**Kick-off: mecanum robot car for a class-set rental firm**

The customer lends robotics sets to schools, a week at a time. It wants a four-wheel-drive robot car on mecanum wheels, with a tilting camera. Pupils will program it to drive in any direction, measure the distance to obstacles, follow a black line, obey an infrared remote and beep. They will also hold its wheels and drive it into walls. We build 3,000 a year.

What it must do:

- Fit a crate bay 250 x 200 x 150 mm, ready to drive, with the camera at any angle.
- Weigh at most 900 g with cells, so that a ten-year-old can lift it with one hand.
- Carry 0.3 kg of pupils' own add-ons on top.
- Reach 0.4 m/s on a smooth floor, and climb a 1 in 10 ramp with that load.
- Run for 2 hours of lesson driving.
- Tilt the camera at least 75° up and 75° down.
- Keep working after a square hit on a wall at 0.6 m/s.
- Bear a 20 N push on the camera from the front, and 20 N pressed on the middle of the top.
- Work indoors, on dusty classroom floors.

What it must fit:

- Two of the firm's protected 18650 cells, 18.4 x 69 mm, 2600 mAh, in series (7.4 V). They come out for charging.
- Add-on boards for the Arduino Uno R3 pattern, so the controller keeps that 68.6 x 53.3 mm outline.

The firm's depot repairs the cars between bookings. Any wheel, motor or broken structural piece must come off with a screwdriver and a small spanner, without glue or soldering.

The factory cost should stay under €45 without cells. We make educational electronics and have little money for tooling: any mould must be a plain two-part tool that opens straight, without slides. Final assembly is by hand.

---

### What the lessons demand of the car

I plan on 825 g with cells, so 1.125 kg loaded, or 11.0 N.

- **Ramp:** 1.10 N of slope plus an assumed 5% drag (0.55 N) is 1.65 N. On four wheels of 30 mm radius that is 0.012 N m each.
- **Press on the top:** (11.0 + 20) / 4 = 7.8 N at each wheel.
- **Wall:** I estimate 300 N on whatever touches first.
- **Camera:** 20 N at mid-plate, 40.5 mm above the tower's base.

### Two decks, because one is too narrow

| Choice | Option | Result |
|---|---|---|
| Layout | One deck, boards between the motors | The motors leave 71 mm, so battery box (91), controller with its power plug (108), camera tower (35) and line sensor (32) must stand in a row: 266 mm, and the bay has 250 |
| | **Two decks, 40 mm apart** | Motors and line sensor below, controller, battery and camera above |
| Structure | Moulded chassis | Needs the largest tool of the car |
| | 1 mm steel decks | About 144 g each against 66: 981 g in all, over the limit |
| | 3 mm acrylic, laser-cut | No tool, light and cheap, but may crack in a fall, and its splinters can cut a pupil |
| | **3 mm polycarbonate, routed** | No tool, as light, and tough; bends more and costs more to cut |
| Motors | 25 mm metal-gear motors | About 90 g each against 29: some 240 g more, over the limit |
| | **Plastic-geared TT motors, 1:48** | Light and cheap; the shaft runs in plain plastic bearings |

Both decks share one outline, 212 x 108 mm with an 84 mm waist, but the lower one's nose is 12 mm longer. Six M3 brass pillars join them. The cans point to the car's middle. With the same 141 mm wheelbase and the cans pointing outward, the motors alone would fill the 250 mm bay.

Boards, battery and tower fill the upper deck, so four 65 mm posts carry a top plate of 80 x 84 mm for the pupils' add-ons. It stands 37 mm above the shield, clear of the plugs and their leads, and takes the press on the top. As a beam 76 mm long between posts it sees 20 x 76 / 4 = 380 N mm. At a row of holes 66 mm of width remains: 380 / 100 = 4 MPa, against about 60 for polycarbonate.

The posts pass 10 N to each half of the upper deck, a beam 97 mm long between pillars: 10 x 35 x 62 / 97 = 224 N mm. At the cable hole 57 mm of width remains: 224 / 86 = 3 MPa.

### Torque at the wheels

The motor is rated 0.02 N m and stalls at 0.08, so the ramp's 0.012 fits. At rated torque it turns at about 150 of its unloaded 200 rpm: π x 0.06 x 150 / 60 = 0.47 m/s.

An aluminium block on each motor's inner side carries it on the lower deck. Each wheel pushes up 41.5 mm outboard of the block's screws: 7.8 x 41.5 = 324 N mm. If only the 14 mm strip under the block works, less its two holes, the deck sees 30 MPa.

The wheel overhangs the gearbox by 19.7 mm. Its 2.8 N share of the loaded weight puts about 5.5 MPa into the flatted nylon shaft. That is strong enough, but the shaft gives and its bearing wears, so a wheel will lean in time. How soon is to be tested; the depot must change the motor before the lobes touch its screws.

### A wheel that two-part moulds can make

We need 12,000 wheels and 108,000 rollers a year. Sheet-metal hubs would need 18 angled ears a wheel, so I mould the hub in two halves that trap the roller pins.

Each roller's tread is 26 mm long at 45°. It spans 41.6° of the wheel, against a pitch of 40° for nine rollers. Eight of this length would leave gaps. The barrel is 11.6 mm thick in the middle and 8.4 at its ends, which keeps the wheel round at 60 mm.

The outer half pinches the pins by 0.04 mm a side, so that the rollers stand at their slant while the wheel is open. The inner half has 0.1 mm of play and closes over them with three screws. Two hands of hub are needed; coupling, cap, rollers and motor block serve all four corners.

One axial screw holds cap, hub and coupling on the shaft. The inner lobes pass about 2 mm from the motor screws' heads.

### Tilting the camera

A 9 g servo turns a cradle of about 25 g. Even with all its weight in the camera plate, 13 mm off the axis, this takes 0.003 N m, against 0.06 rated. The servo's shaft locates the cradle on the left. On the right a loose M3 pivot carries weight and pushes, with 0.5 mm of end play, so the two sides cannot bind. Uprights and cheeks stand on tabs, each held by a screw and a nut in a T-slot.

### Meeting a wall

Without a bumper the ultrasonic sensors would take the hit, 4 mm ahead of the upper deck. I estimate 45 to 60 MPa in their plate, against about 60, and with 0.3 kg aboard this grows by a factor √(1.125 / 0.825) = 1.17. With the camera tilted more than about 40° down, its plate would even hit first, up to 3.4 mm further forward, and might strip the servo's gears.

So the lower deck's longer nose carries a rubber bumper, below the sensors' view. It is a bought edge trim with a hollow bulb, pushed on and held by two screws, as its clip alone could slip off. Their nuts are self-locking, because the rubber yields under them. Fully squeezed, it must still stand 12 mm ahead of the upper deck: 4 + 3.4 = 7.4 for the camera plate, and 83 x sin 3° = 4.3 in case the car nods by 3°, as that plate's edge is 83 mm higher. The nose gives these 12 mm and the squeezed rubber 5 more, enough for a nod of 6°. The 300 N then run along the lower deck: 300 / (54 x 3) = 1.9 MPa beside the line sensor's window.

### Pieces we make

| Piece | Material | Process | What it asks of the shape |
|---|---|---|---|
| Decks, top plate, ultrasonic plate, tower base, uprights, camera plate, cheeks | Polycarbonate, 3 mm | Router; some countersunk or drilled | Flat pieces, tabs, 0.3 mm of play in slots, corners relieved for a 1 mm cutter |
| Motor bracket | Aluminium 6061-T6 | Sawn bar, drilled, tapped | Plain block, two set-ups |
| Hub halves, two hands | ABS | Injection moulding | Pockets open toward the wheel's middle |
| Cap, coupling | ABS | Injection moulding | Draft, straight opening |
| Roller core | PP | Injection moulding, nine a shot | Parted at the middle |
| Roller tread | TPE | Moulded over the core, nine a shot | Gate off the running face |
| Seven boards | FR4 | Etched, placed, soldered | Uno R3 outline for controller and shield |

Bought are the motors, servo, battery box, bumper, pillars, posts, pins, sensors, connectors and screws.

### Power and leads

The battery box's slide switch cuts all battery power. A resettable fuse holds 2 A and trips at 4. The motor bridges chop at 1 A, so a pupil can hold a wheel without harming its driver. The motor isn't protected yet: held, it turns 6 V x 1 A = 6 W into heat, and one alone doesn't trip the fuse. The shield needs a cut-off, set by a test of how long the motor bears this. Level driving should draw 1.1 A: 2600 / 1100 = 2.4 h.

Leads from below rise through two 20 mm holes in the upper deck and plug into the shield. The camera's lead has slack for the tilt. The battery lead loops out on the left, inside the wheels' width.

### Building and mending

1. Solder the boards and build the wheels.
2. Fit bumper, pillars, line sensor and motors to the lower deck.
3. Fit posts, battery box, receiver, buzzer and camera tower to the upper deck.
4. Stand the ultrasonic plate in the nose slots, pass the leads up and close the decks.
5. Add controller and shield, then couplings, wheels and caps; plug in, and screw the top plate on its posts.

A wheel comes off with one screw. A motor then needs the top plate taken off, its plug pulled and two screws undone from below, and slides out sideways. The screws that hold motor and block carry a locking patch.

### Check against the brief

| Target | Verdict |
|---|---|
| Bay 250 x 200 x 150 mm | Met: 237 x 178 x 133 at the camera's worst angles |
| 900 g | 825 g estimated; to be weighed. 75 g are left for the changes listed below |
| 0.3 kg on top | Met: 3 N, well inside the 20 N case. The top plate has 16 M3 holes for the add-ons, which may stand 20 mm high in the bay |
| 0.4 m/s | 0.47 calculated; to be tested |
| 1 in 10 ramp | 0.012 of 0.02 N m, or (1.18 + 0.59) x 0.03 / 4 = 0.013 at 1.2 kg, with the 75 g used up; drag to be tested |
| 2 hours | 2.4 h at the estimated current; to be tested |
| Tilt 75° each way | Met: 90° each way, or 81° one way if the servo's arm sits half a spline tooth off |
| Wall at 0.6 m/s | To be tested: the bumper hits first at any tilt, 12 + 5 = 17 mm ahead when squeezed, against 7.4 + 4.3 = 11.7 needed; see below |
| 20 N on the camera | Missed: on the lens, 19 mm above the axis, it makes 0.38 N m against 0.18 stalled, which turns the servo back and may strip its gears. The servo holds 20 N only within 9 mm of the axis. A clutch between servo arm and cheek must slip below 0.18 N m, and stops on the tower, just past 90° each way, must keep a slipped camera from winding up its lead; driven against them, it finds its angle again. The clutch's setting is to be tested |
| 20 N on the top's middle | Met: 4 MPa in the top plate, 3 in the upper deck, 30 in the lower, 7.8 x 19.7 / 10 = 15 in the shafts, against about 60 for polycarbonate and 45 for damp nylon. The top plate keeps the press off the shield's plugs and leads |
| Driving, sensing and remote functions | Hardware provided; to be tested |
| Dusty floors | To be tested; motors and rollers are unsealed |
| Firm's own cells | Met: the box has 18.6 mm of height and 73 of length for 18.4 x 69, and its lid lifts off |
| Uno R3 add-on boards | Missed in part: outline and sockets fit, but an add-on can only take the place of the drive shield. The shield needs stacking sockets and flat-lying plugs; which signals stay free has to be worked out |
| Repair with hand tools | Met: wheels, motors and plates are screwed or slotted; spare motors must be stocked with leads soldered and plugs crimped on |
| Two-part moulds | Met: all open straight |
| €45 | Not costed; pieces and moulds must be priced before release. Served by untooled plates, TT motors and parts shared by all corners, but routed polycarbonate, bumper and top plate add to it, as will the changes still to come |

Weak spots, all still open:

- The bumper's give and the car's nod are to be tested. So are the pillars and posts, which must stop the upper deck and the add-ons when the lower deck meets a wall.
- The tower is weak against a hard push from the side; its uprights need gussets.
- A 20 N press on a corner of the top puts some 15 N on one wheel: 15 x 41.5 / 10.8 = 58 MPa in the strip under its block, against about 60. The block needs a wider foot.
- A fall from a table may still break a plate or its screws; to be tested. We can cut spare plates without a tool. The customer must say what fall the car shall survive.
- The battery lead's loop can be snagged; a clip must hold it to the deck.

Open points:

- The model below still lacks five changes: the clutch with its stops, the shield for stacked boards with its motor cut-off, the gussets, the wider feet and the clip.
- All hold up its release.

design.py (build123d, millimetres) builds the pieces and their assembly, and ends with product, the parts list, where each made piece names the folder of its shop programs. Part 1 of 2:

FILE: design.py
"""Four-wheel mecanum robot car with a tilting camera. The nose points to -x, the car's left side is -y."""
import math
from functools import cache

from build123d import *


# Polycarbonate plates
SHEET = 3
CUT_PLAY = 0.3  # outlasts the cutter's and the sheet's scatter
M3_CUT, M2_CUT = 3.4, 2.4  # ISO 273 medium, in the plates
M3_HOLE, M2_HOLE = 3.2, 2.2  # ISO 273 fine, where drilled or where the web beside it is narrow
SUNK_HEAD, SUNK_HOLE = 5.6, 5.8  # ISO 7046 M3
NUT_SLOT, NUT_SEAT, T_SLOT_DEPTH = (5.5 + CUT_PLAY, 2.4 + CUT_PLAY), 2.6, 7.7  # ISO 4032 M3
NUT_RELIEF = 0.5  # rounds the corners beside a nut's seat
CUTTER_R, CUTTER_IN = 0.5, 0.3  # the router's radius, and its centre's distance from both sides of a relieved corner

# Decks
PILLAR_L, SHORT_PILLAR_L, PILLAR_AF = 40, 14, 4.7
PILLAR_THREAD, SHORT_PILLAR_THREAD, PILLAR_STUD = 8, 10, 6
LOWER_Z = 15.5
LOWER_TOP = LOWER_Z + SHEET
UPPER_Z = LOWER_TOP + PILLAR_L
UPPER_TOP = UPPER_Z + SHEET
DECK_SIDE = [(-110, 43, 8), (-68, 54, 5), (-56, 54, 2), (-42, 42, 2), (42, 42, 2), (56, 54, 2), (68, 54, 5), (102, 45, 3), (102, 39, 3), (96.5, 33, 1.5)]  # x, y, corner radius
LOWER_SIDE = [(-122, 40, 8), *DECK_SIDE[1:]]  # the longer nose meets a wall before sensors and camera do
BUMPER_L, BULB_D, BULB_BORE, CLIP_W, CLIP_GRIP, CLIP_WEB = 66, 12, 8, 7, 10, 2
BUMPER_SCREWS = [(LOWER_SIDE[0][0] + CLIP_GRIP / 2, side * 25) for side in (-1, 1)]
PILLARS = [(x, side * y) for x, y in ((-97, 42), (0, 38), (97, 42)) for side in (-1, 1)]
POSTS = [(x, y) for x in (-35, 35) for y in (-38, 38)]
POST_L, POST_AF = 65, 5.5
TOP_Z, TOP_L, TOP_W = UPPER_TOP + POST_L, 80, 84  # clears the shield's leads, and ends short of the battery's lid
NOSE_X, TAIL_X, END_TAB_Y, END_TAB = -103.5, 91.5, 22.5, 10
CABLE_HOLE_X, CABLE_HOLE = 36.5, 20
LOWER_SPARE_HOLES = [(x, side * y) for x, y in ((-15, 17.5), (20, 17.5), (74.5, 7.5)) for side in (-1, 1)]
LOWER_NOSE_HOLE = (-104.5, 5)  # x, diameter
UPPER_SPARE_HOLES = [(-103.5, 0, 6), *[(x, side * y, d) for x, y, d in ((-70, 40, 7), (-87, 36, M3_CUT)) for side in (-1, 1)]]  # x, y, diameter
DRIVER_HOLE = 6.5  # passes an upright's screw and its driver
PAN_SERVO_X = -70

# Wheel drives
WHEEL_R, AXLE_X, WHEEL_Y = 30, 70.5, 74  # the lobes pass 2 from the heads of the motor's screws
MOTOR_W, MOTOR_T, MOTOR_NOSE = 22.5, 18.8, 11.3
GEARBOX_END, NECK_END, CAN_END, MOTOR_END = -26, -39, -47.5, -52.5
NECK_T, CAN_D, CAN_T, STRAP_T, HOOK_X, TIE_X = 17.4, 20.2, 15.1, 0.7, -33, -43.5
SHAFT_D, SHAFT_FLAT, SHAFT_OUT = 5.4, 3.7, 9  # TT gear motor's shaft
MOTOR_HOLE_X, MOTOR_HOLE_PITCH = -20.5, 17.5
CASE_SCREWS = [(-23.5, -4.5), (-23.5, 4.5)]
MOTOR_TAG_X, MOTOR_TAG_PITCH, WIRE = -50, 7, 1.5
BRACKET_Y, BRACKET_W, BRACKET_T, BRACKET_H = 32.5, 14, 6, 24
BRACKET_PITCH, BRACKET_THREAD, M3_CORE = 8, 8, 2.5
BRACKET_HOLES = [WHEEL_R - LOWER_TOP + side * MOTOR_HOLE_PITCH / 2 for side in (-1, 1)]  # the lower one is tapped: a nut has no room so near the deck
MOTOR_Y = BRACKET_Y + BRACKET_T / 2

# Mecanum wheel: z runs outward along the axle from the wheel's middle plane
ROLLERS, ROLLER_SLANT = 9, 45
ROLLER_R, ROLLER_END_R, TREAD_L = 5.8, 4.2, 26
ROLLER_CIRCLE = WHEEL_R - ROLLER_R
CORE_L, CORE_D, CORE_END_D, CORE_BORE = 26.4, 6.4, 5.6, 2.2
PIN_D, PIN_L, PIN_PINCH, PIN_LEAD_IN = 2, 32, 0.04, 0.25  # pinch and lead-in of its pockets, a side
MOULD_PLAY, END_PLAY = 0.1, 0.3  # a side in moulded fits; at each end of a roller and of its pin
LOBE_FACE = CORE_L / 2 + END_PLAY
HUB_PARTING, HUB_WALL, HUB_WEB = 7, 1.7, 12.4
LOBE = [(12.5, 0, 0), (14.8, 0.3, 0.15), (16.8, 0.75, 0.55), (21.5, 1, 1), (27.5, 0.88, 0.9), (33, 0.45, 0.3), (40, 0.16, 0), (47, 0.03, 0)]  # angle, share of the tooth, share of the bulge
HUB_RINGS = [  # radius between and on the lobes, height between and on the lobes; the lobes stay 0.8 off the floor
    (24.1, 29.2, HUB_PARTING, HUB_PARTING), (23.9, 29, 9.5, 9.5), (23.6, 28.6, 11.7, 11.9), (23, 27.5, 12.9, 13.8),
    (22, 25.4, 13.5, 15), (20.8, 22.6, 14, 15.1), (19.6, 20.2, 14.4, 14.6), (18.3, 18.3, 14.6, 14.6),
    (17.1, 17.1, 14.3, 14.3), (15.7, 15.7, 13.4, 13.4), (14.2, 14.2, HUB_WEB, HUB_WEB)]
DRUM_R, DRUM_BORE_R, GUIDE_R, GUIDE_TOP = 16.4, 14.9, 5.9, 11
DRUM_TOP = HUB_WEB - HUB_WALL
HUB_FILLET, BOSS_FILLET = 0.8, 0.4  # half a wall where walls meet, a quarter at the screw bosses' roots
HUB_HOLLOW = [(0, HUB_PARTING - 1), (22.2, HUB_PARTING - 1), (21.6, 11.3), (19.5, 12.6), (DRUM_R + 0.03, 12.2, HUB_FILLET), (DRUM_R, DRUM_TOP), (0, DRUM_TOP)]
CAP_R, CAP_SEAT, CAP_SPOKES, CAP_FLOOR, CAP_WEB, CAP_HOLE = 14.4, 6.5, 5, 1.3, 1.5, 2.3
CAP_CHAMFER = HUB_FILLET  # leads the cap into its seat and clears the seat's corner
CAP_DISH = [(CAP_HOLE / 2, 0), (CAP_R - CAP_CHAMFER, 0), (CAP_R, CAP_CHAMFER), (CAP_R - 0.1, 5.9), (12.5, 6.1), (12.2, 3.1), (10.3, 2.9), (10, CAP_WEB),  # radius, height
            (5.2, CAP_WEB), (4.9, 2.6), (3.8, 2.6), (3.7, 5), (2.7, 5), (2.5, CAP_FLOOR), (CAP_HOLE / 2, CAP_FLOOR)]
CAP_FORK = [(5.4, -3.2), (12.6, -4.8), (13.5, -3.6), (13.9, 0), (13.5, 3.6), (12.6, 4.8), (5.4, 3.2),  # two arms, closed along the rim
            (5.7, 1.7), (11.8, 3), (12.1, 0), (11.8, -3), (5.7, -1.7)]
CAP_STEM = [(3.2, -1.1), (6.9, -1.6), (6.9, 1.6), (3.2, 1.1)]
CAP_WINDOW = [(5.9, -1.5), (9.6, -2.3), (9.8, 0), (9.6, 2.3), (5.9, 1.5)]
SPOKE_FOOT, FORK_TOP, STEM_TOP = 1, 6.8, 5.4
CAP_STUD_R, CAP_STUD_D, CAP_STUD_TOP = 4.3, 1.6, 3.8
CAP_GATE_R, GATE_ROOM_W, GATE_ROOM_H = 4.9, 2, 0.6  # the cap's gate, and the ring in the hub that takes its vestige
HUB_FLOOR = CAP_SEAT - 1.5
HUB_SCREWS, HUB_SCREW_R, HUB_DOWEL, HUB_SCREW_SEAT = 3, 10.3, 1.2, 3.5
COUPLING_D, COUPLING_AF, COUPLING_HEX, COUPLING_GRIP, COUPLING_CHAMFER = 8.6, 7, 8.5, 8, 0.4
COUPLING_L = WHEEL_Y + HUB_FLOOR - (MOTOR_Y + MOTOR_T + SHAFT_OUT - COUPLING_GRIP)
DRAFT = 1
CORNERS = {  # end, side, the wheel's turn, the cap's turn
    "front left": (-1, -1, 29, 52), "rear right": (1, 1, 10, 0), "rear left": (1, -1, 5, 13), "front right": (-1, 1, 5, 0)}

# Camera tower
TOWER_X, TOWER_L, TOWER_Y, BASE_W = -84.5, 35, 29.5, 65
BASE_TOP = UPPER_TOP + SHEET
UPRIGHT_H, UPRIGHT_TAB, UPRIGHT_TAB_X = 54.5, 7, 10
TOWER_HOLES = [(x, y) for x in (-8, 8) for y in (-17, 17)]
TILT_Z = 100
SERVO_L, SERVO_W, SERVO_EARS, SERVO_EAR_T, SERVO_PITCH = 22.8, 12.2, 32.3, 2.5, 27.8  # 9 g micro servo
SERVO_UP, SERVO_DOWN, SERVO_COLLAR, SERVO_MID = 6.8, 15.9, 4, -5.3
SERVO_LEAD_Z = -12.5
SERVO_WINDOW = (SERVO_L + CUT_PLAY, SERVO_W + 0.5)
SERVO_HOLES = [SERVO_MID + side * SERVO_PITCH / 2 for side in (-1, 1)]
SPLINE_D, SPLINE_TEETH, SPLINE_H = 4.8, 21, 3
HORN_TOP, HORN_T, HORN_REACH, HORN_HOLES, HORN_PILOT = 15, 1.5, 18, (8, 16), 1.2
SPLINE_SCREW_L, SPLINE_SCREW_ROOM = 6, 4.8  # the servo's own centre screw, and the cheek's hole for its head
CRADLE_W, CRADLE_H, CRADLE_Z, CRADLE_FRONT, CRADLE_BACK = 45, 50, 105, -10.5, 8
CRADLE_WINDOWS = [(26.4, 38), (17, 44)]  # together they leave a lug for each of the board's screws
CHEEK_PITCH, CHEEK_TAB, CHEEK_TAB_Z = 37, 10, 17
HORN_CHEEK_Y = -TOWER_Y - SERVO_EAR_T + HORN_TOP
CRADLE_Y = HORN_CHEEK_Y + SHEET / 2 + CHEEK_PITCH / 2
IDLE_CHEEK_Y = HORN_CHEEK_Y + CHEEK_PITCH
PIVOT_SPACER = 3  # leaves 0.5 beside the idle cheek: the servo's shaft alone locates the cradle

# Boards, each in its own coordinates
PCB, PITCH, PIN, PIN_HOLE, PIN_OUT, PIN_TAIL = 1.6, 2.54, 0.64, 1, 6, 2.8
SOCKET_H, PLUG_L, GRIP = 8.5, 14, 0.04  # GRIP: what a contact is tighter than its pin
CONTACT = PIN - GRIP
UNO_AT = (30, -35.5)
UNO_OUTLINE = [(0, 0, 1), (66, 0, 0.5), (66, 2.5, 1), (68.6, 5.1, 1), (68.6, 37.8, 1), (66, 40.4, 1), (66, 51.8, 1), (64.5, 53.3, 1), (0, 53.3, 1)]  # Arduino Uno R3
UNO_HOLES = [(13.97, 2.54), (66.04, 7.62), (66.04, 35.56), (15.24, 50.8)]  # the last takes no screw: the socket strip is in its way
UNO_STRIPS = {"power": (36.83, 2.54, 8, 1), "low": (54.61, 50.8, 8, 1), "high": (30.23, 50.8, 10, 1), "analog": (57.15, 2.54, 6, 1)}  # middle, columns, rows
UNO_BUS_HEADER = (61.5, 42.7)
JACK_AT, JACK_L, JACK_W, JACK_AXIS, JACK_BARREL, JACK_PIN = (-3.4, 7.6), 14.5, 9, 6.5, 5.5, 2.5  # 5.5 x 2.5 barrel socket
JACK_TAGS, JACK_TAG_HOLE = [(13.7, 0), (7.7, 0), (10.7, -4.7)], 2.6  # pin, sleeve, switch
SHIELD_Z = UPPER_TOP + SHORT_PILLAR_L + PCB + SOCKET_H + PITCH
XH_PITCH, XH_L, XH_W, XH_H, XH_PLUG_TOP = 2.5, 7.4, 5.8, 7, 9.6  # JST XH
XH_SOCKETS = {"front left": (6.2, 28.2), "rear right": (15.7, 19.9), "rear left": (6.2, 19.9), "front right": (15.7, 28.2), "battery": (4.8, 4.8), "accessory": (47, 30.7)}
SHIELD_HEADERS = {"camera": (59, 44.3, 4, 1), "ultrasonic": (59, 38.4, 4, 1), "line": (60.3, 32.3, 5, 1), "i2c": (59, 24.5, 4, 3),
                  "spare": (47, 23, 3, 2), "sensors": (47, 13.5, 3, 3), "servos": (58, 13.5, 3, 3)}
MODULE_L, MODULE_W, MODULE_PITCH, MODULE_TAIL, MODULE_HEADER, MODULE_SPACER = 32, 23.5, 16, -11.5, -5.5, 2  # x runs from the screws to the sensor
MODULE_HOLES = [(0, side * MODULE_PITCH / 2) for side in (-1, 1)]
SHOULDER_X, SHOULDER_Y, RECEIVER_X = -51.5, 32, 14
LINE_X, LINE_HEAD, LINE_W, LINE_EYE_X, LINE_EYE_PITCH = -78.5, 9.5, 32, 15, 11.5
EYE_L, EYE_W, EYE_H, EYE_LEGS, EYE_SPACER = 10.2, 5.8, 7, (5.5, PITCH), 4  # TCRT5000L on a lead spacer, its lenses 9.5 over the floor
LINE_EYES = [(LINE_EYE_X, k * LINE_EYE_PITCH) for k in (1, 0, -1)]  # left, middle, right
SONAR_PLATE_W, SONAR_Z, SONAR_L, SONAR_W = 58, 47, 46.5, 21
SONAR_PLATE_H = PILLAR_L - CUT_PLAY
SONAR_PLATE_Z = LOWER_TOP + SONAR_PLATE_H / 2
SONAR_HOLES = [(x, y) for x in (-21, 21) for y in (-8.2, 8.2)]
SONAR_D, SONAR_H, SONAR_PITCH, SONAR_LEGS, SONAR_HEADER = 16, 12, 26, 10, (0, 7, 4, 1)
CAMERA_W, CAMERA_L, LENS_Y, RIBBON_END = 27.4, 48, 14, 2.6
CARD_Y, CARD_SLOT = 12, (12, 11.4, 1.4)  # microSD socket under the camera, open upward
CAMERA_SPACER = 2  # the card slides in from above, between board and plate
CAMERA_HOLES = [(x, y) for x in (-11.7, 11.7) for y in (-22, 22)]
CAMERA_HEADER_X, CAMERA_HEADER_Y, CAMERA_PINS = 11.43, -5.8, 10

# Battery box: x lies along the car, the cells across it
BOX_X, BOX_W, BOX_L, BOX_H, BOX_SEAM, BOX_WALL, BOX_FLOOR = 62, 43, 91, 22, 13.8, 1.4, 2
CELL_D, CELL_L, CELL_X, CELL_Y, CONTACT_ROOM = 18.4, 69, 9.6, 5, 4  # 18650 cells, 4 longer for their protection circuit
CELL_Z = BOX_FLOOR + CELL_D / 2
BOX_HOLES = [(x, y) for x in (-16.8, 16.8) for y in (-25, 25)]  # under the cells' outer flanks
SWITCH_X, SWITCH_Z, SWITCH_TRAVEL, BOX_LEAD = 9.2, 10.5, 3, (-12.8, 9.8)
POWER_PLUG_L = 36

UP = (Align.CENTER, Align.CENTER, Align.MIN)
DOWN = (Align.CENTER, Align.CENTER, Align.MAX)


def facing(point, normal, x_dir=(1, 0, 0)):
    return Location(Plane(point, x_dir=x_dir, z_dir=normal))


def rounded_outline(corners):
    with BuildSketch() as outline:
        Polygon(*[(x, y) for x, y, _ in corners], align=None)
        for x, y, radius in corners:
            fillet(outline.vertices().sort_by_distance((x, y, 0))[0], radius)
    return outline.sketch


def turned(*profile):
    """A solid of revolution about z through (radius, z) corners. A third number rounds its corner."""
    with BuildPart() as solid:
        with BuildSketch(Plane.XZ) as section:
            Polygon(*[corner[:2] for corner in profile], align=None)
            for radius, z, rounding in (corner for corner in profile if len(corner) == 3):
                fillet(section.vertices().sort_by_distance((radius, z, 0))[0], rounding)
        revolve(axis=Axis.Z)
    return solid.part


def drafted(radius, height):
    return radius - height * math.tan(math.radians(DRAFT))


def uno_point(x, y):
    return UNO_AT[0] - y, UNO_AT[1] + x


def pin_places(x, y, columns, rows):
    return [(x + (i - (columns - 1) / 2) * PITCH, y + (k - (rows - 1) / 2) * PITCH) for i in range(columns) for k in range(rows)]


# ---------------------------------------------------------------- routed plates

def tab_slot(length, width):
    """Takes a tab of this section. Its corners are relieved, as the router would round them."""
    with BuildSketch() as slot:
        Rectangle(length + CUT_PLAY, width + CUT_PLAY)
        with GridLocations(length + CUT_PLAY - 2 * CUTTER_IN, width + CUT_PLAY - 2 * CUTTER_IN, 2, 2):
            Circle(CUTTER_R)
    return slot.sketch


def deck_blank(half):
    with BuildSketch() as blank:
        add(rounded_outline([(x, -y, r) for x, y, r in half] + half[::-1]))
        with Locations(*PILLARS):
            Circle(M3_CUT / 2, mode=Mode.SUBTRACT)
        with GridLocations(2 * CABLE_HOLE_X, 0, 2, 1):
            Circle(CABLE_HOLE / 2, mode=Mode.SUBTRACT)
        with Locations(*[(x, side * END_TAB_Y) for x in (NOSE_X, TAIL_X) for side in (-1, 1)]):
            add(tab_slot(SHEET, END_TAB), mode=Mode.SUBTRACT)
    return blank.sketch


BRACKET_FEET = [(end * (AXLE_X + MOTOR_HOLE_X) + k * BRACKET_PITCH / 2, side * BRACKET_Y) for end, side, *_ in CORNERS.values() for k in (-1, 1)]


def make_lower_deck():
    with BuildPart() as deck:
        with BuildSketch():
            add(deck_blank(LOWER_SIDE))
            with Locations(*BRACKET_FEET, *BUMPER_SCREWS, *LOWER_SPARE_HOLES, *[(LINE_X, y) for _, y in MODULE_HOLES]):
                Circle(M3_CUT / 2, mode=Mode.SUBTRACT)
            with Locations(*[uno_point(*at) for at in UNO_HOLES]):
                Circle(2.5, mode=Mode.SUBTRACT)  # in line with the controller's pillars
            with Locations((LINE_X - LINE_EYE_X, 0)):
                RectangleRounded(EYE_L + 1, LINE_W, 1.5, mode=Mode.SUBTRACT)  # the line sensor's window
            with Locations((LOWER_NOSE_HOLE[0], 0)):
                Circle(LOWER_NOSE_HOLE[1] / 2, mode=Mode.SUBTRACT)
        extrude(amount=SHEET)
    return deck.part


def make_upper_deck():
    with BuildPart() as deck:
        with BuildSketch():
            add(deck_blank(DECK_SIDE))
            with Locations(*[uno_point(*at) for at in UNO_HOLES], *POSTS, *[(TOWER_X + x, y) for x, y in TOWER_HOLES], *[(BOX_X + x, y) for x, y in BOX_HOLES],
                           *[(SHOULDER_X + x, side * SHOULDER_Y) for _, x in MODULE_HOLES for side in (-1, 1)]):
                Circle(M3_CUT / 2, mode=Mode.SUBTRACT)
            for x, y, diameter in UPPER_SPARE_HOLES:
                with Locations((x, y)):
                    Circle(diameter / 2, mode=Mode.SUBTRACT)
            with Locations((TOWER_X, 0)), GridLocations(0, 2 * TOWER_Y - SHEET, 1, 2):
                Circle(DRIVER_HOLE / 2, mode=Mode.SUBTRACT)
            with Locations((PAN_SERVO_X, 0)):
                Rectangle(*SERVO_WINDOW, mode=Mode.SUBTRACT)
                with GridLocations(SERVO_PITCH, 0, 2, 1):
                    Circle(M2_HOLE / 2, mode=Mode.SUBTRACT)
        extrude(amount=SHEET)
    return deck.part


def make_ultrasonic_plate():
    with BuildPart() as plate:
        with BuildSketch():
            RectangleRounded(SONAR_PLATE_W, SONAR_PLATE_H, 1)
            with GridLocations(2 * END_TAB_Y, 0, 2, 1):
                RectangleRounded(END_TAB, SONAR_PLATE_H + 2 * SHEET, 0.5)
                with GridLocations(END_TAB + 2 * CUTTER_IN, SONAR_PLATE_H + 2 * CUTTER_IN, 2, 2):
                    Circle(CUTTER_R, mode=Mode.SUBTRACT)  # relieves the tabs' roots
            with Locations((0, SONAR_Z - SONAR_PLATE_Z)):
                with GridLocations(SONAR_PITCH, 0, 2, 1):
                    Circle(SONAR_D / 2 + CUT_PLAY, mode=Mode.SUBTRACT)
                with Locations(*SONAR_HOLES):
                    Circle(M2_CUT / 2, mode=Mode.SUBTRACT)
                with Locations(SONAR_HEADER[:2]):
                    SlotOverall(10.2, SHEET, mode=Mode.SUBTRACT)  # clears the header's solder joints
        extrude(amount=SHEET)
    return plate.part


def t_slot():
    """Room for an M3 screw and its nut, from an edge on y = 0 toward +y."""
    with BuildSketch() as slot:
        Rectangle(M3_CUT, T_SLOT_DEPTH, align=(Align.CENTER, Align.MIN))
        with Locations((0, NUT_SEAT)):
            Rectangle(*NUT_SLOT, align=(Align.CENTER, Align.MIN))
        with Locations((0, NUT_SEAT + NUT_RELIEF)):
            SlotCenterToCenter(NUT_SLOT[0], 2 * NUT_RELIEF)
    return slot.sketch


def make_tower_base():
    """Its top face, with the countersinks, lies on the deck."""
    with BuildPart() as base:
        with BuildSketch():
            RectangleRounded(TOWER_L, BASE_W, 3)
            with GridLocations(2 * UPRIGHT_TAB_X, 2 * TOWER_Y - SHEET, 2, 2):
                add(tab_slot(UPRIGHT_TAB, SHEET), mode=Mode.SUBTRACT)
            with Locations(*TOWER_HOLES):
                Circle(M3_CUT / 2, mode=Mode.SUBTRACT)
        extrude(amount=SHEET)
        with Locations((0, 0, SHEET)), GridLocations(0, 2 * TOWER_Y - SHEET, 1, 2):
            CounterSinkHole(M3_CUT / 2, SUNK_HOLE / 2, counter_sink_angle=90)
    return base.part


def upright_blank():
    half = TOWER_L / 2
    with BuildSketch() as blank:
        add(rounded_outline([(-half, 0, 1.5), (half, 0, 1.5), (half, UPRIGHT_H, 4), (-half, UPRIGHT_H, 4)]))
        with GridLocations(2 * UPRIGHT_TAB_X, 0, 2, 1):
            RectangleRounded(UPRIGHT_TAB, 2 * (SHEET - CUT_PLAY), 0.5)
            with Locations(*[(side * (UPRIGHT_TAB / 2 + CUTTER_IN), -CUTTER_IN) for side in (-1, 1)]):
                Circle(CUTTER_R, mode=Mode.SUBTRACT)  # relieves the tabs' roots
        add(t_slot(), mode=Mode.SUBTRACT)
    return blank.sketch


def make_servo_upright():
    with BuildPart() as upright:
        with BuildSketch():
            add(upright_blank())
            with Locations((0, TILT_Z - BASE_TOP + SERVO_MID)):
                Rectangle(*SERVO_WINDOW, rotation=90, mode=Mode.SUBTRACT)
                with GridLocations(0, SERVO_PITCH, 1, 2):
                    Circle(M2_HOLE / 2, mode=Mode.SUBTRACT)
        extrude(amount=SHEET)
    return upright.part


def make_idle_upright():
    with BuildPart() as upright:
        extrude(upright_blank(), amount=SHEET)
        with Locations((0, TILT_Z - BASE_TOP, SHEET)):
            CounterSinkHole(M3_CUT / 2, SUNK_HOLE / 2, counter_sink_angle=90)
    return upright.part


def make_camera_plate():
    with BuildPart() as plate:
        with BuildSketch():
            RectangleRounded(CRADLE_W, CRADLE_H, 3)
            for window in CRADLE_WINDOWS:
                RectangleRounded(*window, 1, mode=Mode.SUBTRACT)
            with Locations(*CAMERA_HOLES):
                Circle(M2_CUT / 2, mode=Mode.SUBTRACT)
            with GridLocations(CHEEK_PITCH, 2 * CHEEK_TAB_Z, 2, 2):
                add(tab_slot(SHEET, CHEEK_TAB), mode=Mode.SUBTRACT)
        extrude(amount=SHEET)
        with Locations((0, 0, SHEET)), GridLocations(CHEEK_PITCH, 0, 2, 1):
            CounterSinkHole(M3_CUT / 2, SUNK_HOLE / 2, counter_sink_angle=90)
    return plate.part


def cheek_blank(bore):
    """The tilt axis is its origin."""
    middle = CRADLE_Z - TILT_Z
    low, high = middle - CRADLE_H / 2, middle + CRADLE_H / 2
    with BuildSketch() as blank:
        add(rounded_outline([(CRADLE_FRONT, low, 0.5), (CRADLE_BACK, low, 4), (CRADLE_BACK, high, 4), (CRADLE_FRONT, high, 0.5)]))
        with Locations((CRADLE_FRONT, middle)):
            with GridLocations(0, 2 * CHEEK_TAB_Z, 1, 2):
                RectangleRounded(2 * SHEET, CHEEK_TAB, 0.5)
                with Locations(*[(-CUTTER_IN, side * (CHEEK_TAB / 2 + CUTTER_IN)) for side in (-1, 1)]):
                    Circle(CUTTER_R, mode=Mode.SUBTRACT)  # relieves the tabs' roots
            add(t_slot(), rotation=-90, mode=Mode.SUBTRACT)
        Circle(bore / 2, mode=Mode.SUBTRACT)
    return blank.sketch


def make_horn_cheek():
    with BuildPart() as cheek:
        extrude(cheek_blank(SPLINE_SCREW_ROOM), amount=SHEET)
        with Locations(*[(0, y, SHEET) for y in HORN_HOLES]):
            Hole(HORN_PILOT / 2)
    return cheek.part


def make_idle_cheek():
    with BuildPart() as cheek:
        extrude(cheek_blank(M3_CUT), amount=SHEET)
    return cheek.part


def make_top_plate():
    with BuildPart() as plate:
        with BuildSketch():
            RectangleRounded(TOP_L, TOP_W, 4)
            with Locations(*POSTS):
                Circle(M3_CUT / 2, mode=Mode.SUBTRACT)
            with GridLocations(MODULE_PITCH, MODULE_PITCH, 4, 4):
                Circle(M3_CUT / 2, mode=Mode.SUBTRACT)  # for the pupils' add-ons
        extrude(amount=SHEET)
    return plate.part


def make_motor_bracket():
    with BuildPart() as bracket:
        Box(BRACKET_W, BRACKET_T, BRACKET_H, align=UP)
        for z, diameter in zip(BRACKET_HOLES, (3, M3_HOLE)):
            with Locations(facing((0, -BRACKET_T / 2, z), (0, -1, 0))):
                Hole(diameter / 2)
        with GridLocations(BRACKET_PITCH, 0, 2, 1):
            Cylinder(1.5, BRACKET_THREAD, align=UP, mode=Mode.SUBTRACT)
            Cylinder(M3_CORE / 2, BRACKET_H, align=UP, mode=Mode.SUBTRACT)
    return bracket.part


# ---------------------------------------------------------------- mecanum wheel

def roller_place(hand, k=0):
    """Roller k lies along this place's z; hand 1 slants like a right-hand thread."""
    return Rot(0, 0, k * 360 / ROLLERS) * Pos(ROLLER_CIRCLE, 0, 0) * Rot(-hand * ROLLER_SLANT, 0, 0)


@cache
def hub_skin():
    """The face of a hub half with its nine lobes, solid down to the parting plane."""
    rings = []
    for valley, tip, low, high in HUB_RINGS:
        points = [Vector(valley + (tip - valley) * tooth, 0, low + (high - low) * bulge).rotate(Axis.Z, angle + k * 360 / ROLLERS)
                  for k in range(ROLLERS) for angle, tooth, bulge in LOBE]
        rings.append(Wire([Edge.make_spline(points, periodic=True, parameters=list(range(len(points) + 1)))]))
    return Solid.make_loft(rings)


def roller_room():
    """Room for one roller's end, open toward the wheel's middle."""
    with BuildPart() as room:
        for along, radius in ((0, ROLLER_R + 1.2), (LOBE_FACE, ROLLER_END_R + 0.6)):
            with BuildSketch(Plane.XY.offset(along)):
                with BuildLine():
                    ThreePointArc((-radius, 0), (0, -radius), (radius, 0))
                    Polyline((radius, 0), (radius, 9), (-radius, 9), (-radius, 0))
                make_face()
        loft(ruled=True)
    return room.part


def pin_pocket(play):
    """Takes a pin's end from the wheel's middle, through a funnel into a seat with this play a side.
    The outer hub's seats pinch the pins, which stand in them at their slant until the inner hub shuts them in."""
    seat, mouth, floor, end = PIN_D / 2 + play, PIN_D / 2 + PIN_LEAD_IN, PIN_D / 2 + max(play, 0), PIN_L / 2 + END_PLAY
    tip, ramp, flare = PIN_D / 2 - MOULD_PLAY, 4.4, 0.5  # the wall that runs along the mould's pull
    reach = tip + ramp + flare
    funnel = [(0.5, -floor), (seat, -0.5), (seat, 0.3), (mouth, 1.2), (mouth, reach + 1)]
    with BuildPart() as pocket:
        with BuildSketch(Plane.YZ):
            Polygon((reach, LOBE_FACE - 2), (reach, end - ramp), (tip, end), (-PIN_D, end), (-PIN_D, LOBE_FACE - 2), align=None)
        extrude(amount=mouth + 0.1, both=True)
        chamfer(pocket.edges().filter_by(Axis((0, 0, 0), (0, ramp + flare, -ramp))), 0.75)  # keeps the lobe's wall
        with BuildSketch():
            Polygon(*funnel, *[(-x, y) for x, y in funnel[::-1]], align=None)
        extrude(amount=end + 1, mode=Mode.INTERSECT)
    return pocket.part


@cache
def hub_hollows(pin_play):
    """All that the mould's core takes out of the skin."""
    room, pocket = roller_room(), pin_pocket(pin_play)
    with BuildPart() as hollows:
        add(turned(*HUB_HOLLOW))
        with Locations(*[roller_place(1, k) for k in range(ROLLERS)]):
            add(room)
            add(pocket)
        with BuildSketch(Plane.XY.offset(HUB_PARTING - 1)) as coring, PolarLocations(21.7, ROLLERS, 33.5):
            SlotOverall(5.6, 3)  # cores out the lobes
        extrude(coring.sketch, amount=5.1, taper=3)
    return hollows.part


def hub_drum():
    """The drum under the rollers, and the floor of the recess in the hub's face."""
    return turned((0, HUB_FLOOR), (DRUM_BORE_R - 0.1, HUB_FLOOR, HUB_FILLET), (DRUM_BORE_R, 0), (DRUM_R - 0.2, 0), (DRUM_R, DRUM_TOP), (13, 11.5), (0, 11.5))


def hub_boss(root, tip, height, rounding):
    """It stands behind the hub's floor on a rounded root."""
    foot = root + 1.2 * rounding
    return turned((0, HUB_FLOOR - height), (tip, HUB_FLOOR - height), (root, HUB_FLOOR, rounding), (foot, HUB_FLOOR), (foot, CAP_SEAT), (0, CAP_SEAT))


def hub_recess(*middle):
    """The recess in a hub's face, from the (radius, z) corners of its middle outward."""
    return turned(*middle, (CAP_R + 0.1, CAP_SEAT, HUB_FILLET), (CAP_R + 0.25, 16), (0, 16))


def drive_hexagon(height, play=0):
    """The coupling's end, or with play its socket: it hangs from z = 0, with draft and rounded corners."""
    with BuildPart() as hexagon:
        with BuildSketch() as section:
            RegularPolygon(COUPLING_AF / 2 + play, 6, major_radius=False)
        extrude(section.sketch, amount=-height, taper=-0.6)
        fillet(hexagon.edges().filter_by(lambda edge: edge.length > 0.9 * height), HUB_FILLET + play)
    return hexagon.part


@cache
def outer_hub_frame():
    """Drum, floor, hexagon socket and screw bosses behind the outer face."""
    socket = COUPLING_HEX - 1
    with BuildPart() as hexagon:
        add(drive_hexagon(socket, MOULD_PLAY))
        fillet(hexagon.faces().sort_by(Axis.Z)[-1].edges(), COUPLING_CHAMFER)
    with BuildPart() as frame:
        add(hub_drum())
        add(hub_boss(5.4, drafted(5.4, socket), socket, HUB_FILLET))
        with PolarLocations(HUB_SCREW_R, HUB_SCREWS):
            add(hub_boss(2.2, 2.1, HUB_FLOOR + HUB_DOWEL, BOSS_FILLET))
        with Locations((0, 0, HUB_FLOOR)):
            add(hexagon.part, mode=Mode.SUBTRACT)
        with Locations((0, 0, -HUB_DOWEL)), PolarLocations(HUB_SCREW_R, HUB_SCREWS):
            Cone(0.83, 0.76, HUB_FLOOR + HUB_DOWEL + 0.3, align=UP, mode=Mode.SUBTRACT)
    return frame.part


def outer_hub_openings():
    """The cap's seat and the wheel screw's hole, which the mould's cavity forms. A ring over the socket's wall clears the cap's gate at any turn."""
    inner, outer, floor = CAP_GATE_R - GATE_ROOM_W / 2, CAP_GATE_R + GATE_ROOM_W / 2, CAP_SEAT - GATE_ROOM_H
    return hub_recess((0, HUB_FLOOR), (1.2, HUB_FLOOR), (1.2, CAP_SEAT),
                      (inner, CAP_SEAT), (inner + 0.1, floor, BOSS_FILLET), (outer - 0.1, floor, BOSS_FILLET), (outer, CAP_SEAT))


@cache
def inner_hub_frame():
    """Drum, floor and screw wells behind the inner face."""
    with BuildPart() as frame:
        add(hub_drum())
        with PolarLocations(HUB_SCREW_R, HUB_SCREWS):
            add(hub_boss(3.3, 3.2, HUB_FLOOR, BOSS_FILLET))
            Cone(2.26, 2.2, HUB_DOWEL, align=UP, mode=Mode.SUBTRACT)
    return frame.part


def inner_hub_openings():
    """The recess round the coupling's guide, the guide's bore and the screws' wells, which the mould's cavity forms."""
    bore = COUPLING_D / 2 + MOULD_PLAY
    with BuildPart() as openings:
        add(hub_recess((0, HUB_FLOOR), (bore, HUB_FLOOR), (bore + 0.1, GUIDE_TOP - 0.4), (bore + 0.5, GUIDE_TOP), (GUIDE_R, GUIDE_TOP), (GUIDE_R + 0.1, CAP_SEAT, HUB_FILLET)))
        with PolarLocations(HUB_SCREW_R, HUB_SCREWS):
            add(turned((0, HUB_DOWEL), (1.1, HUB_DOWEL), (1.1, HUB_SCREW_SEAT), (2.05, HUB_SCREW_SEAT), (2.15, CAP_SEAT + 1), (0, CAP_SEAT + 1)))
    return openings.part


def hub_half(pin_play, frame, openings):
    skin, hollows = hub_skin(), hub_hollows(pin_play)
    with BuildPart() as hub:
        add(skin)
        add(hollows, mode=Mode.SUBTRACT)
        add(frame)
        add(openings, mode=Mode.SUBTRACT)
    return hub.part


def other_hand(piece):
    with BuildPart() as twin:
        add(piece)
        mirror(about=Plane.XZ, mode=Mode.REPLACE)
    return twin.part


@cache
def make_outer_hub_a():
    return hub_half(-PIN_PINCH, outer_hub_frame(), outer_hub_openings())


def make_outer_hub_b():
    return other_hand(make_outer_hub_a())


@cache
def make_inner_hub_a():
    return hub_half(MOULD_PLAY, inner_hub_frame(), inner_hub_openings())


def make_inner_hub_b():
    return other_hand(make_inner_hub_a())


def cap_groove():
    """It keeps the wall even behind the cap's step."""
    return turned((10.9, 0), (13, 0), (12.9, 1.6), (11.2, 1.6))


def make_wheel_cap():
    with BuildPart() as cap:
        add(turned(*CAP_DISH))
        for outline, top, start in ((CAP_FORK, FORK_TOP, 0), (CAP_STEM, STEM_TOP, 180 / CAP_SPOKES)):
            with BuildSketch(Plane.XY.offset(SPOKE_FOOT)) as foot:
                Polygon(*outline, align=None)
            spoke = extrude(foot.sketch, amount=top - SPOKE_FOOT, taper=1.5, mode=Mode.PRIVATE)
            with PolarLocations(0, CAP_SPOKES, start):
                add(spoke)
        with Locations((0, 0, SPOKE_FOOT)), PolarLocations(CAP_STUD_R, CAP_SPOKES):
            Cone(CAP_STUD_D / 2, CAP_STUD_D / 2 - 0.15, CAP_STUD_TOP - SPOKE_FOOT, align=UP)  # mock wheel nuts
        add(cap_groove(), mode=Mode.SUBTRACT)
        with BuildSketch() as windows, PolarLocations(0, CAP_SPOKES):
            Polygon(*CAP_WINDOW, align=None)
        extrude(windows.sketch, amount=CAP_WEB, mode=Mode.SUBTRACT)
    return cap.part


def shaft_section(play=0):
    with BuildSketch() as section:
        Circle(SHAFT_D / 2 + play)
        Rectangle(SHAFT_FLAT + 2 * play, 2 * SHAFT_D, mode=Mode.INTERSECT)
    return section.sketch


def make_coupling():
    shoulder = COUPLING_L - COUPLING_HEX
    with BuildPart() as coupling:
        Cone(COUPLING_D / 2 - 0.13, COUPLING_D / 2, shoulder, align=UP)
        with Locations((0, 0, COUPLING_L)):
            add(drive_hexagon(COUPLING_HEX))
        chamfer(coupling.faces().sort_by(Axis.Z)[-1].edges(), COUPLING_CHAMFER)
        extrude(shaft_section(0.15), amount=COUPLING_GRIP, taper=0.6, mode=Mode.SUBTRACT)  # TT shaft, 5.4 with flats 3.7 apart
        extrude(shaft_section(0.5), amount=0.4, taper=45, mode=Mode.SUBTRACT)
        with Locations((0, 0, COUPLING_GRIP)):
            Cone(1.15, 1.3, COUPLING_L - COUPLING_GRIP, align=UP, mode=Mode.SUBTRACT)
    return coupling.part


def roller_core_body():
    return turned((0, -CORE_L / 2), (CORE_END_D / 2, -CORE_L / 2), (CORE_D / 2, 0), (CORE_END_D / 2, CORE_L / 2), (0, CORE_L / 2))


def make_roller_core():
    with BuildPart() as core:
        add(roller_core_body())
        for side in (-1, 1):
            with Locations(facing((0, 0, 0), (0, 0, side))):
                Cone(CORE_BORE / 2, CORE_BORE / 2 + 0.13, CORE_L / 2, align=UP, mode=Mode.SUBTRACT)  # drafted from both ends
    return core.part


def roller_barrel():
    """Its curve keeps the wheel's outline round."""
    with BuildPart() as barrel:
        with BuildSketch(Plane.XZ) as profile:
            with BuildLine():
                ThreePointArc((ROLLER_END_R, -TREAD_L / 2), (ROLLER_R, 0), (ROLLER_END_R, TREAD_L / 2))
                Polyline((ROLLER_END_R, TREAD_L / 2), (0, TREAD_L / 2), (0, -TREAD_L / 2), (ROLLER_END_R, -TREAD_L / 2))
            make_face()
            fillet(profile.vertices().group_by(Axis.X)[-1], 0.4)
        revolve(axis=Axis.Z)
    return barrel.part


def make_roller_tread():
    with BuildPart() as tread:
        add(roller_barrel())
        add(roller_core_body(), mode=Mode.SUBTRACT)
    return tread.part


# ---------------------------------------------------------------- boards, bare

def bare_board(outline, holes):
    """holes: lists of places by diameter."""
    with BuildPart() as board:
        with BuildSketch():
            add(outline)
            for diameter, places in holes.items():
                with Locations(*places):
                    Circle(diameter / 2, mode=Mode.SUBTRACT)
        extrude(amount=PCB)
    return board.part


def oblong(length, width, radius, start=None):
    x = -length / 2 if start is None else start
    return rounded_outline([(x, -width / 2, radius), (x + length, -width / 2, radius), (x + length, width / 2, radius), (x, width / 2, radius)])


def row_across(x, y, count):
    return [(x, y + along) for along, _ in pin_places(0, 0, count, 1)]


UNO_PINS = [at for strip in UNO_STRIPS.values() for at in pin_places(*strip)]
JACK_PINS = [(JACK_AT[0] + x, JACK_AT[1] + y) for x, y in JACK_TAGS]
XH_PINS = {name: [(x + side * XH_PITCH / 2, y) for side in (-1, 1)] for name, (x, y) in XH_SOCKETS.items()}
BUS_PINS = row_across(*UNO_BUS_HEADER, 4)
EYE_PINS = [[(x + along * EYE_LEGS[0] / 2, y + across * EYE_LEGS[1] / 2) for along, across in ((-1, -1), (-1, 1), (1, 1), (1, -1))] for x, y in LINE_EYES]
SONAR_PINS = [[(eye * SONAR_PITCH / 2, side * SONAR_LEGS / 2) for side in (-1, 1)] for eye in (-1, 1)]


def make_controller():
    return bare_board(rounded_outline(UNO_OUTLINE), {M3_HOLE: UNO_HOLES, PIN_HOLE: UNO_PINS + BUS_PINS, JACK_TAG_HOLE: JACK_PINS})


def make_shield():
    headers = [at for header in SHIELD_HEADERS.values() for at in pin_places(*header)]
    return bare_board(rounded_outline(UNO_OUTLINE), {PIN_HOLE: UNO_PINS + headers + sum(XH_PINS.values(), [])})


def make_receiver_board():
    return bare_board(oblong(MODULE_L, MODULE_W, 2, MODULE_TAIL), {M3_HOLE: MODULE_HOLES, PIN_HOLE: row_across(MODULE_HEADER, 0, 3) + row_across(RECEIVER_X, 0, 3)})


def make_buzzer_board():
    return bare_board(oblong(MODULE_L, MODULE_W, 2, MODULE_TAIL), {M3_HOLE: MODULE_HOLES, PIN_HOLE: row_across(MODULE_HEADER, 0, 3)})


def make_line_board():
    side = [(MODULE_TAIL, MODULE_W / 2, 2), (LINE_HEAD, MODULE_W / 2, 1), (LINE_HEAD, LINE_W / 2, 1.5), (MODULE_TAIL + MODULE_L, LINE_W / 2, 1.5)]
    return bare_board(rounded_outline([(x, -y, r) for x, y, r in side] + side[::-1]), {M3_HOLE: MODULE_HOLES, PIN_HOLE: row_across(MODULE_HEADER, 0, 5) + sum(EYE_PINS, [])})


def make_ultrasonic_board():
    return bare_board(oblong(SONAR_L, SONAR_W, 2), {M2_HOLE: SONAR_HOLES, PIN_HOLE: pin_places(*SONAR_HEADER) + sum(SONAR_PINS, [])})


def make_camera_board():
    pins = [at for side in (-1, 1) for at in row_across(side * CAMERA_HEADER_X, CAMERA_HEADER_Y, CAMERA_PINS)]
    return bare_board(oblong(CAMERA_W, CAMERA_L, 1), {M2_HOLE: CAMERA_HOLES, PIN_HOLE: pins})


# ---------------------------------------------------------------- bought: connectors and sensors; z = 0 is the board's face

def header_pins(columns, rows=1):
    with BuildPart() as pins:
        with Locations((0, 0, -PIN_TAIL)), GridLocations(PITCH, PITCH, columns, rows):
            Box(PIN, PIN, PIN_TAIL + PITCH + PIN_OUT, align=UP)
    return pins.part


def header_bar(columns, rows=1):
    with BuildPart() as bar:
        Box(columns * PITCH, rows * PITCH, PITCH, align=UP)
        chamfer(bar.edges().filter_by(Axis.Z), 0.3)
        with GridLocations(PITCH, PITCH, columns, rows):
            Box(CONTACT, CONTACT, PITCH, align=UP, mode=Mode.SUBTRACT)
    return bar.part


def angled_pins(count):
    """They rise through the bar and point to +y."""
    with BuildPart() as pins:
        with GridLocations(PITCH, 0, count, 1):
            with Locations((0, 0, -PIN_TAIL)):
                Box(PIN, PIN, PIN_TAIL + 1.5 * PITCH + PIN / 2, align=UP)
            with Locations((0, 0, 1.5 * PITCH)):
                Box(PIN, PITCH / 2 + PIN_OUT, PIN, align=(Align.CENTER, Align.MIN, Align.CENTER))
    return pins.part


def socket_strip(count):
    with BuildPart() as strip:
        Box(count * PITCH, 2.5, SOCKET_H, align=UP)
        with GridLocations(PITCH, 0, count, 1):
            Box(PIN, PIN, PIN_TAIL, align=DOWN)
            with Locations((0, 0, SOCKET_H)):
                Box(CONTACT, CONTACT, PIN_OUT + 0.5, align=DOWN, mode=Mode.SUBTRACT)
    return strip.part


def jumper_plug(count):
    with BuildPart() as plug:
        Box(count * PITCH, 2.5, PLUG_L, align=UP)
        with GridLocations(PITCH, 0, count, 1):
            Box(CONTACT, CONTACT, PIN_OUT + 0.5, align=UP, mode=Mode.SUBTRACT)
            with Locations((0, 0, PLUG_L)):
                Box(1.7, 1.7, 1, align=DOWN, mode=Mode.SUBTRACT)
            with Locations((0, 1.25, 7)):
                Box(1.5, 0.8, 2.5, mode=Mode.SUBTRACT)  # latch windows
    return plug.part


def make_motor_socket():
    with BuildPart() as socket:
        Box(XH_L, XH_W, XH_H, align=UP)
        with Locations((0, 0, 2)):
            Box(XH_L - 1.6, XH_W - 1.6, XH_H, align=UP, mode=Mode.SUBTRACT)
        with Locations((0, XH_W / 2, 3)):
            Box(3.6, 2, XH_H, align=UP, mode=Mode.SUBTRACT)  # keyway
        with Locations((0, 0, -PCB - 0.8)), GridLocations(XH_PITCH, 0, 2, 1):
            Box(PIN, PIN, PCB + 0.8 + 6, align=UP)
    return socket.part


def make_motor_plug():
    with BuildPart() as plug:
        with Locations((0, 0, 2)):
            Box(XH_L - 1.6, XH_W - 1.6, XH_PLUG_TOP - 2, align=UP)
            with Locations((0, XH_W / 2 - 0.5, 1.5)):
                Box(3.4, 1, XH_PLUG_TOP - 3.5, align=UP)  # key
        with Locations((0, 0, XH_PLUG_TOP)):
            Box(XH_L, XH_W - 1.6, 0.8, align=DOWN)
        with GridLocations(XH_PITCH, 0, 2, 1):
            Box(CONTACT, CONTACT, 6.5, align=UP, mode=Mode.SUBTRACT)
            with Locations((0, 0, XH_PLUG_TOP)):
                Box(1.8, 2.4, 1, align=DOWN, mode=Mode.SUBTRACT)
    return plug.part


def make_power_jack():
    """Its mouth lies on x = 0 and opens to -x."""
    with BuildPart() as jack:
        Box(3.5, JACK_W, 11, align=(Align.MIN, Align.CENTER, Align.MIN))
        Box(JACK_L, JACK_W, JACK_AXIS, align=(Align.MIN, Align.CENTER, Align.MIN))
        with Locations(facing((0, 0, JACK_AXIS), (1, 0, 0), (0, 1, 0))):
            Cylinder(4, JACK_L, align=UP)
            Cylinder((JACK_BARREL - GRIP) / 2, 10, align=UP, mode=Mode.SUBTRACT)
            with Locations((0, 0, 1.5)):
                Cylinder(JACK_PIN / 2 - 0.05, 9, align=UP)
        with Locations(*JACK_TAGS[:2]):
            Box(0.4, 2.4, 3.5, align=DOWN)
        with Locations(JACK_TAGS[2]):
            Box(2.4, 0.4, 7)
    return jack.part


def make_power_plug():
    """The barrel points to -z."""
    inside, outside = JACK_PIN / 2, JACK_BARREL / 2
    with BuildPart() as plug:
        add(turned((inside, -9.5), (outside, -9.5), (outside, 0), (4.6, 0), (5.2, 1), (5.2, 11), (4.8, 12), (4.8, 19), (3.9, 23), (2.7, POWER_PLUG_L), (0, POWER_PLUG_L), (0, 0), (inside, 0)))
        for z in (24.5, 27.5, 30.5, 33.5):  # strain relief
            add(turned((2.3, z), (5, z), (5, z + 1), (2.3, z + 1)), mode=Mode.SUBTRACT)
    return plug.part


def make_infrared_receiver():
    """It looks toward +x through a crossed shield."""
    with BuildPart() as receiver:
        with Locations((0, 0, 0.5)):
            Box(4.4, 6.6, 8, align=UP)
        fillet(receiver.edges().filter_by(Axis.X).group_by(Axis.Z)[-1], 0.8)
        with BuildSketch(Plane.YZ.offset(2.2)):
            with Locations((0, 5.3)):
                RectangleRounded(4.8, 4.8, 1)
                for turn in (-45, 45):
                    Rectangle(8, 0.6, rotation=turn, mode=Mode.SUBTRACT)
        extrude(amount=-1, mode=Mode.SUBTRACT)
        Box(3, 6.2, 0.5, align=UP)
        with GridLocations(0, PITCH, 1, 3):
            Box(PIN, PIN, PIN_TAIL, align=DOWN)
    return receiver.part


def make_line_sensor():
    """Lamp and phototransistor look along +z, on either side of a wall."""
    lens = 1.5
    with BuildPart() as sensor:
        Box(EYE_L - 1, EYE_W - 1, EYE_SPACER, align=UP)
        with Locations((0, 0, EYE_SPACER)):
            Box(EYE_L, EYE_W, EYE_H - lens - 0.2, align=UP)
            Box(0.8, EYE_W, EYE_H, align=UP)
            with Locations((0, 0, EYE_H - lens - 0.2)), GridLocations(4.4, 0, 2, 1):
                Sphere(lens)
        with GridLocations(*EYE_LEGS, 2, 2):
            Box(0.5, 0.5, PIN_TAIL, align=DOWN)
    return sensor.part


def make_transducer():
    with BuildPart() as can:
        Cylinder(SONAR_D / 2, SONAR_H, align=UP)
        fillet(can.edges().sort_by(Axis.Z)[-1], 0.6)
        with Locations((0, 0, SONAR_H)):
            Cylinder(6.4, 1, align=DOWN, mode=Mode.SUBTRACT)
        with GridLocations(0, SONAR_LEGS, 1, 2):
            Cylinder(0.45, PIN_TAIL, align=DOWN)
    return can.part


def make_transducer_mesh():
    with BuildPart() as mesh:
        with Locations((0, 0, SONAR_H - 1)):
            Cylinder(6.4, 0.5, align=UP)
        with Locations((0, 0, SONAR_H - 0.7)), GridLocations(0, 1.2, 1, 10):
            Box(SONAR_D, 0.5, 1, align=UP, mode=Mode.SUBTRACT)
    return mesh.part


def make_camera_module():
    with BuildPart() as camera:
        Box(8.5, 8.5, 2.2, align=UP)
        add(turned((0, 2.2), (3.9, 2.2), (3.9, 3.8), (3.4, 3.8), (3.4, 5.4), (3, 5.8), (1.8, 5.8), (1, 5.1), (0, 5.3)))
    return camera.part


def make_card_slot():
    with BuildPart() as slot:
        Box(*CARD_SLOT, align=UP)
        with Locations((0, 1, 0.35)):
            Box(11.2, CARD_SLOT[1], 0.85, align=UP, mode=Mode.SUBTRACT)
    return slot.part


def make_camera_ribbon():
    """It ends at the mouth of its socket."""  # 3 more are clamped inside
    with BuildPart() as ribbon:
        with BuildSketch(Plane.XY.offset(0.1)):
            end = RIBBON_END - LENS_Y
            Polygon((-3, -4.25), (-3, end + 1.5), (-6, end + 1), (-6, end), (6, end), (6, end + 1), (3, end + 1.5), (3, -4.25), align=None)
        extrude(amount=0.3)
    return ribbon.part


# ---------------------------------------------------------------- bought: gear motor; z = 0 lies on the bracket, the wheel is at +z

def can_section(diameter, thickness):
    with BuildSketch() as section:
        with Locations((0, MOTOR_T / 2)):
            Circle(diameter / 2)
            Rectangle(2 * diameter, thickness, mode=Mode.INTERSECT)
    return section.sketch


def along_motor(section, start, end):
    return extrude(Plane.YZ.offset(start) * section, amount=end - start, mode=Mode.PRIVATE)


def make_gearbox():
    with BuildPart() as box:
        extrude(rounded_outline([(GEARBOX_END, -MOTOR_W / 2, 0.5), (MOTOR_NOSE, -MOTOR_W / 2, 5), (MOTOR_NOSE, MOTOR_W / 2, 5), (GEARBOX_END, MOTOR_W / 2, 0.5)]), amount=MOTOR_T)
        chamfer(box.faces().filter_by(Axis.Z).edges(), 0.4)
        add(along_motor(can_section(MOTOR_W - 0.1, NECK_T), GEARBOX_END, NECK_END))
        with Locations((MOTOR_NOSE, 0, MOTOR_T / 2)):
            Box(5.5, 5.4, 2.6, align=(Align.MIN, Align.CENTER, Align.CENTER))  # front lug
            with Locations((3, 0)):
                Hole(1.4, 2, mode=Mode.SUBTRACT)
        with Locations((HOOK_X, 0, MOTOR_T / 2)):
            Box(2.4, 5, NECK_T + 3.4)  # hooks for the strap
        with Locations((-11, 0, MOTOR_T)):
            Cylinder(2, 2, align=UP)  # locating peg
        Hole(SHAFT_D / 2 + 0.05)
        with Locations((MOTOR_HOLE_X, 0)), GridLocations(0, MOTOR_HOLE_PITCH, 1, 2):
            Hole(1.55)
        with Locations(*[(x, y, MOTOR_T) for x, y in CASE_SCREWS]):
            Cylinder(1.9, 1.5, align=DOWN, mode=Mode.SUBTRACT)
    return box.part


def make_case_screw():
    """Its head alone."""  # the shank lies inside the bought unit
    with BuildPart() as head:
        add(pan_screw(1.6, 1, 3.6, 1.4))
        split(bisect_by=Plane.XY)
    return head.part


def make_motor_can():
    with BuildPart() as can:
        add(along_motor(can_section(CAN_D, CAN_T), NECK_END, CAN_END))
    return can.part

def make_motor_end():
    with BuildPart() as end:
        add(along_motor(can_section(CAN_D, CAN_T), CAN_END, MOTOR_END))
        fillet(end.faces().sort_by(Axis.X)[0].edges(), 1.5)
        with Locations(facing((MOTOR_END, 0, MOTOR_T / 2), (-1, 0, 0), (0, 1, 0))):
            Cylinder(4.9, 1.8, align=UP)  # rear bearing
            Cylinder(1, 2.8, align=UP)
        with Locations((MOTOR_TAG_X, 0, 0)), GridLocations(0, MOTOR_TAG_PITCH, 1, 2):
            Box(1.8, 0.4, 2.5, align=UP)  # solder tags
    return end.part


def make_motor_strap():
    start, half = HOOK_X + 3.5, NECK_T / 2
    with BuildPart() as strap:
        with BuildSketch(Plane.XZ):
            with Locations((0, MOTOR_T / 2)):
                add(oblong(start - MOTOR_END + STRAP_T + 4, 2 * (half + STRAP_T), 3, MOTOR_END - STRAP_T))
                add(oblong(start - MOTOR_END + 8, 2 * half, 2.3, MOTOR_END), mode=Mode.SUBTRACT)
                with Locations((start, 0)):
                    Rectangle(10, 2 * MOTOR_T, align=(Align.MIN, Align.CENTER), mode=Mode.SUBTRACT)
        extrude(amount=6, both=True)
        with Locations((HOOK_X, 0, MOTOR_T / 2)):
            Box(2.4, 5.4, 2 * MOTOR_T, mode=Mode.SUBTRACT)
        with Locations(facing((MOTOR_END, 0, MOTOR_T / 2), (-1, 0, 0), (0, 1, 0))):
            Cylinder(5, 2, align=UP, mode=Mode.SUBTRACT)
        with Locations((MOTOR_TAG_X, 0, 0)):
            Box(2.6, MOTOR_TAG_PITCH + 1.4, 5, mode=Mode.SUBTRACT)
    return strap.part


def make_motor_shaft():
    with BuildPart() as shaft:
        extrude(Plane.XY.offset(-SHAFT_OUT) * shaft_section(), amount=MOTOR_T + 2 * SHAFT_OUT)
        chamfer(shaft.faces().filter_by(Axis.Z).edges(), 0.3)
        Cylinder(SHAFT_D / 2, MOTOR_T, align=UP)
        with Locations((0, 0, MOTOR_T + SHAFT_OUT)):
            Hole(0.8, 10)
    return shaft.part


def tie_loop(band):
    with BuildSketch() as loop:
        with Locations((0, MOTOR_T / 2)):
            Circle(CAN_D / 2 + WIRE + band)
        with Locations((0, (MOTOR_T - WIRE) / 2)):
            Rectangle(CAN_D + 2 * band, MOTOR_T + WIRE + 2 * band, mode=Mode.INTERSECT)
    return loop.sketch


def make_cable_tie():
    """Drawn tight round the motor's can and strap, and over its two wires, which it relieves."""
    with BuildPart() as tie:
        with BuildSketch(Plane.YZ.offset(TIE_X)):
            add(tie_loop(0.9))
            with Locations((-CAN_D / 2 - 2.2, MOTOR_T / 2 + 5.2)):
                RectangleRounded(4.4, 4.6, 1)  # head
            add(tie_loop(0), mode=Mode.SUBTRACT)
        extrude(amount=1.25, both=True)
    return tie.part


# ---------------------------------------------------------------- bought: servo; z = 0 is the ears' back, the lead leaves at +x

def make_servo_case():
    with BuildPart() as case:
        with Locations((SERVO_MID, 0, -SERVO_DOWN)):
            Box(SERVO_L, SERVO_W, SERVO_UP + SERVO_DOWN, align=UP)
        fillet(case.edges().filter_by(Axis.Z), 0.8)
        for z in (-11.5, 3.6):  # seams between floor, middle and lid
            with BuildSketch(Plane.XY.offset(z)), Locations((SERVO_MID, 0)):
                Rectangle(SERVO_L + 1, SERVO_W + 1)
                RectangleRounded(SERVO_L - 0.4, SERVO_W - 0.4, 0.6, mode=Mode.SUBTRACT)
            extrude(amount=0.25, mode=Mode.SUBTRACT)
        with BuildSketch(), Locations((SERVO_MID, 0)):
            RectangleRounded(SERVO_EARS, SERVO_W, 1)
            with GridLocations(SERVO_PITCH, 0, 2, 1):
                Circle(1.05, mode=Mode.SUBTRACT)
        extrude(amount=SERVO_EAR_T)
        with Locations((0, 0, SERVO_UP)):
            Cylinder(5.8, SERVO_COLLAR, align=UP)
            with Locations((-6.6, 0)):
                Cylinder(2.8, SERVO_COLLAR, align=UP)
        with Locations((0, 0, SERVO_UP + SERVO_COLLAR)):
            Hole(SPLINE_D / 2 + 0.05, 4)
        with Locations(*SERVO_CASE_SCREWS):
            Cylinder(1.2, 0.8, align=UP, mode=Mode.SUBTRACT)
    return case.part


SERVO_CASE_SCREWS = [(SERVO_MID + side * 9.6, side * 4.3, -SERVO_DOWN) for side in (-1, 1)]


def make_servo_case_screw():
    """Its head alone."""  # the shank lies inside the bought unit
    with BuildPart() as head:
        add(pan_screw(1, 1, 2.3, 0.9))
        split(bisect_by=Plane.XY)
    return head.part


def spline_section():
    with BuildSketch() as section:
        corners = [Vector(SPLINE_D / 2 - 0.25 * (k % 2), 0).rotate(Axis.Z, k * 180 / SPLINE_TEETH) for k in range(2 * SPLINE_TEETH)]
        Polygon(*corners, align=None)
    return section.sketch
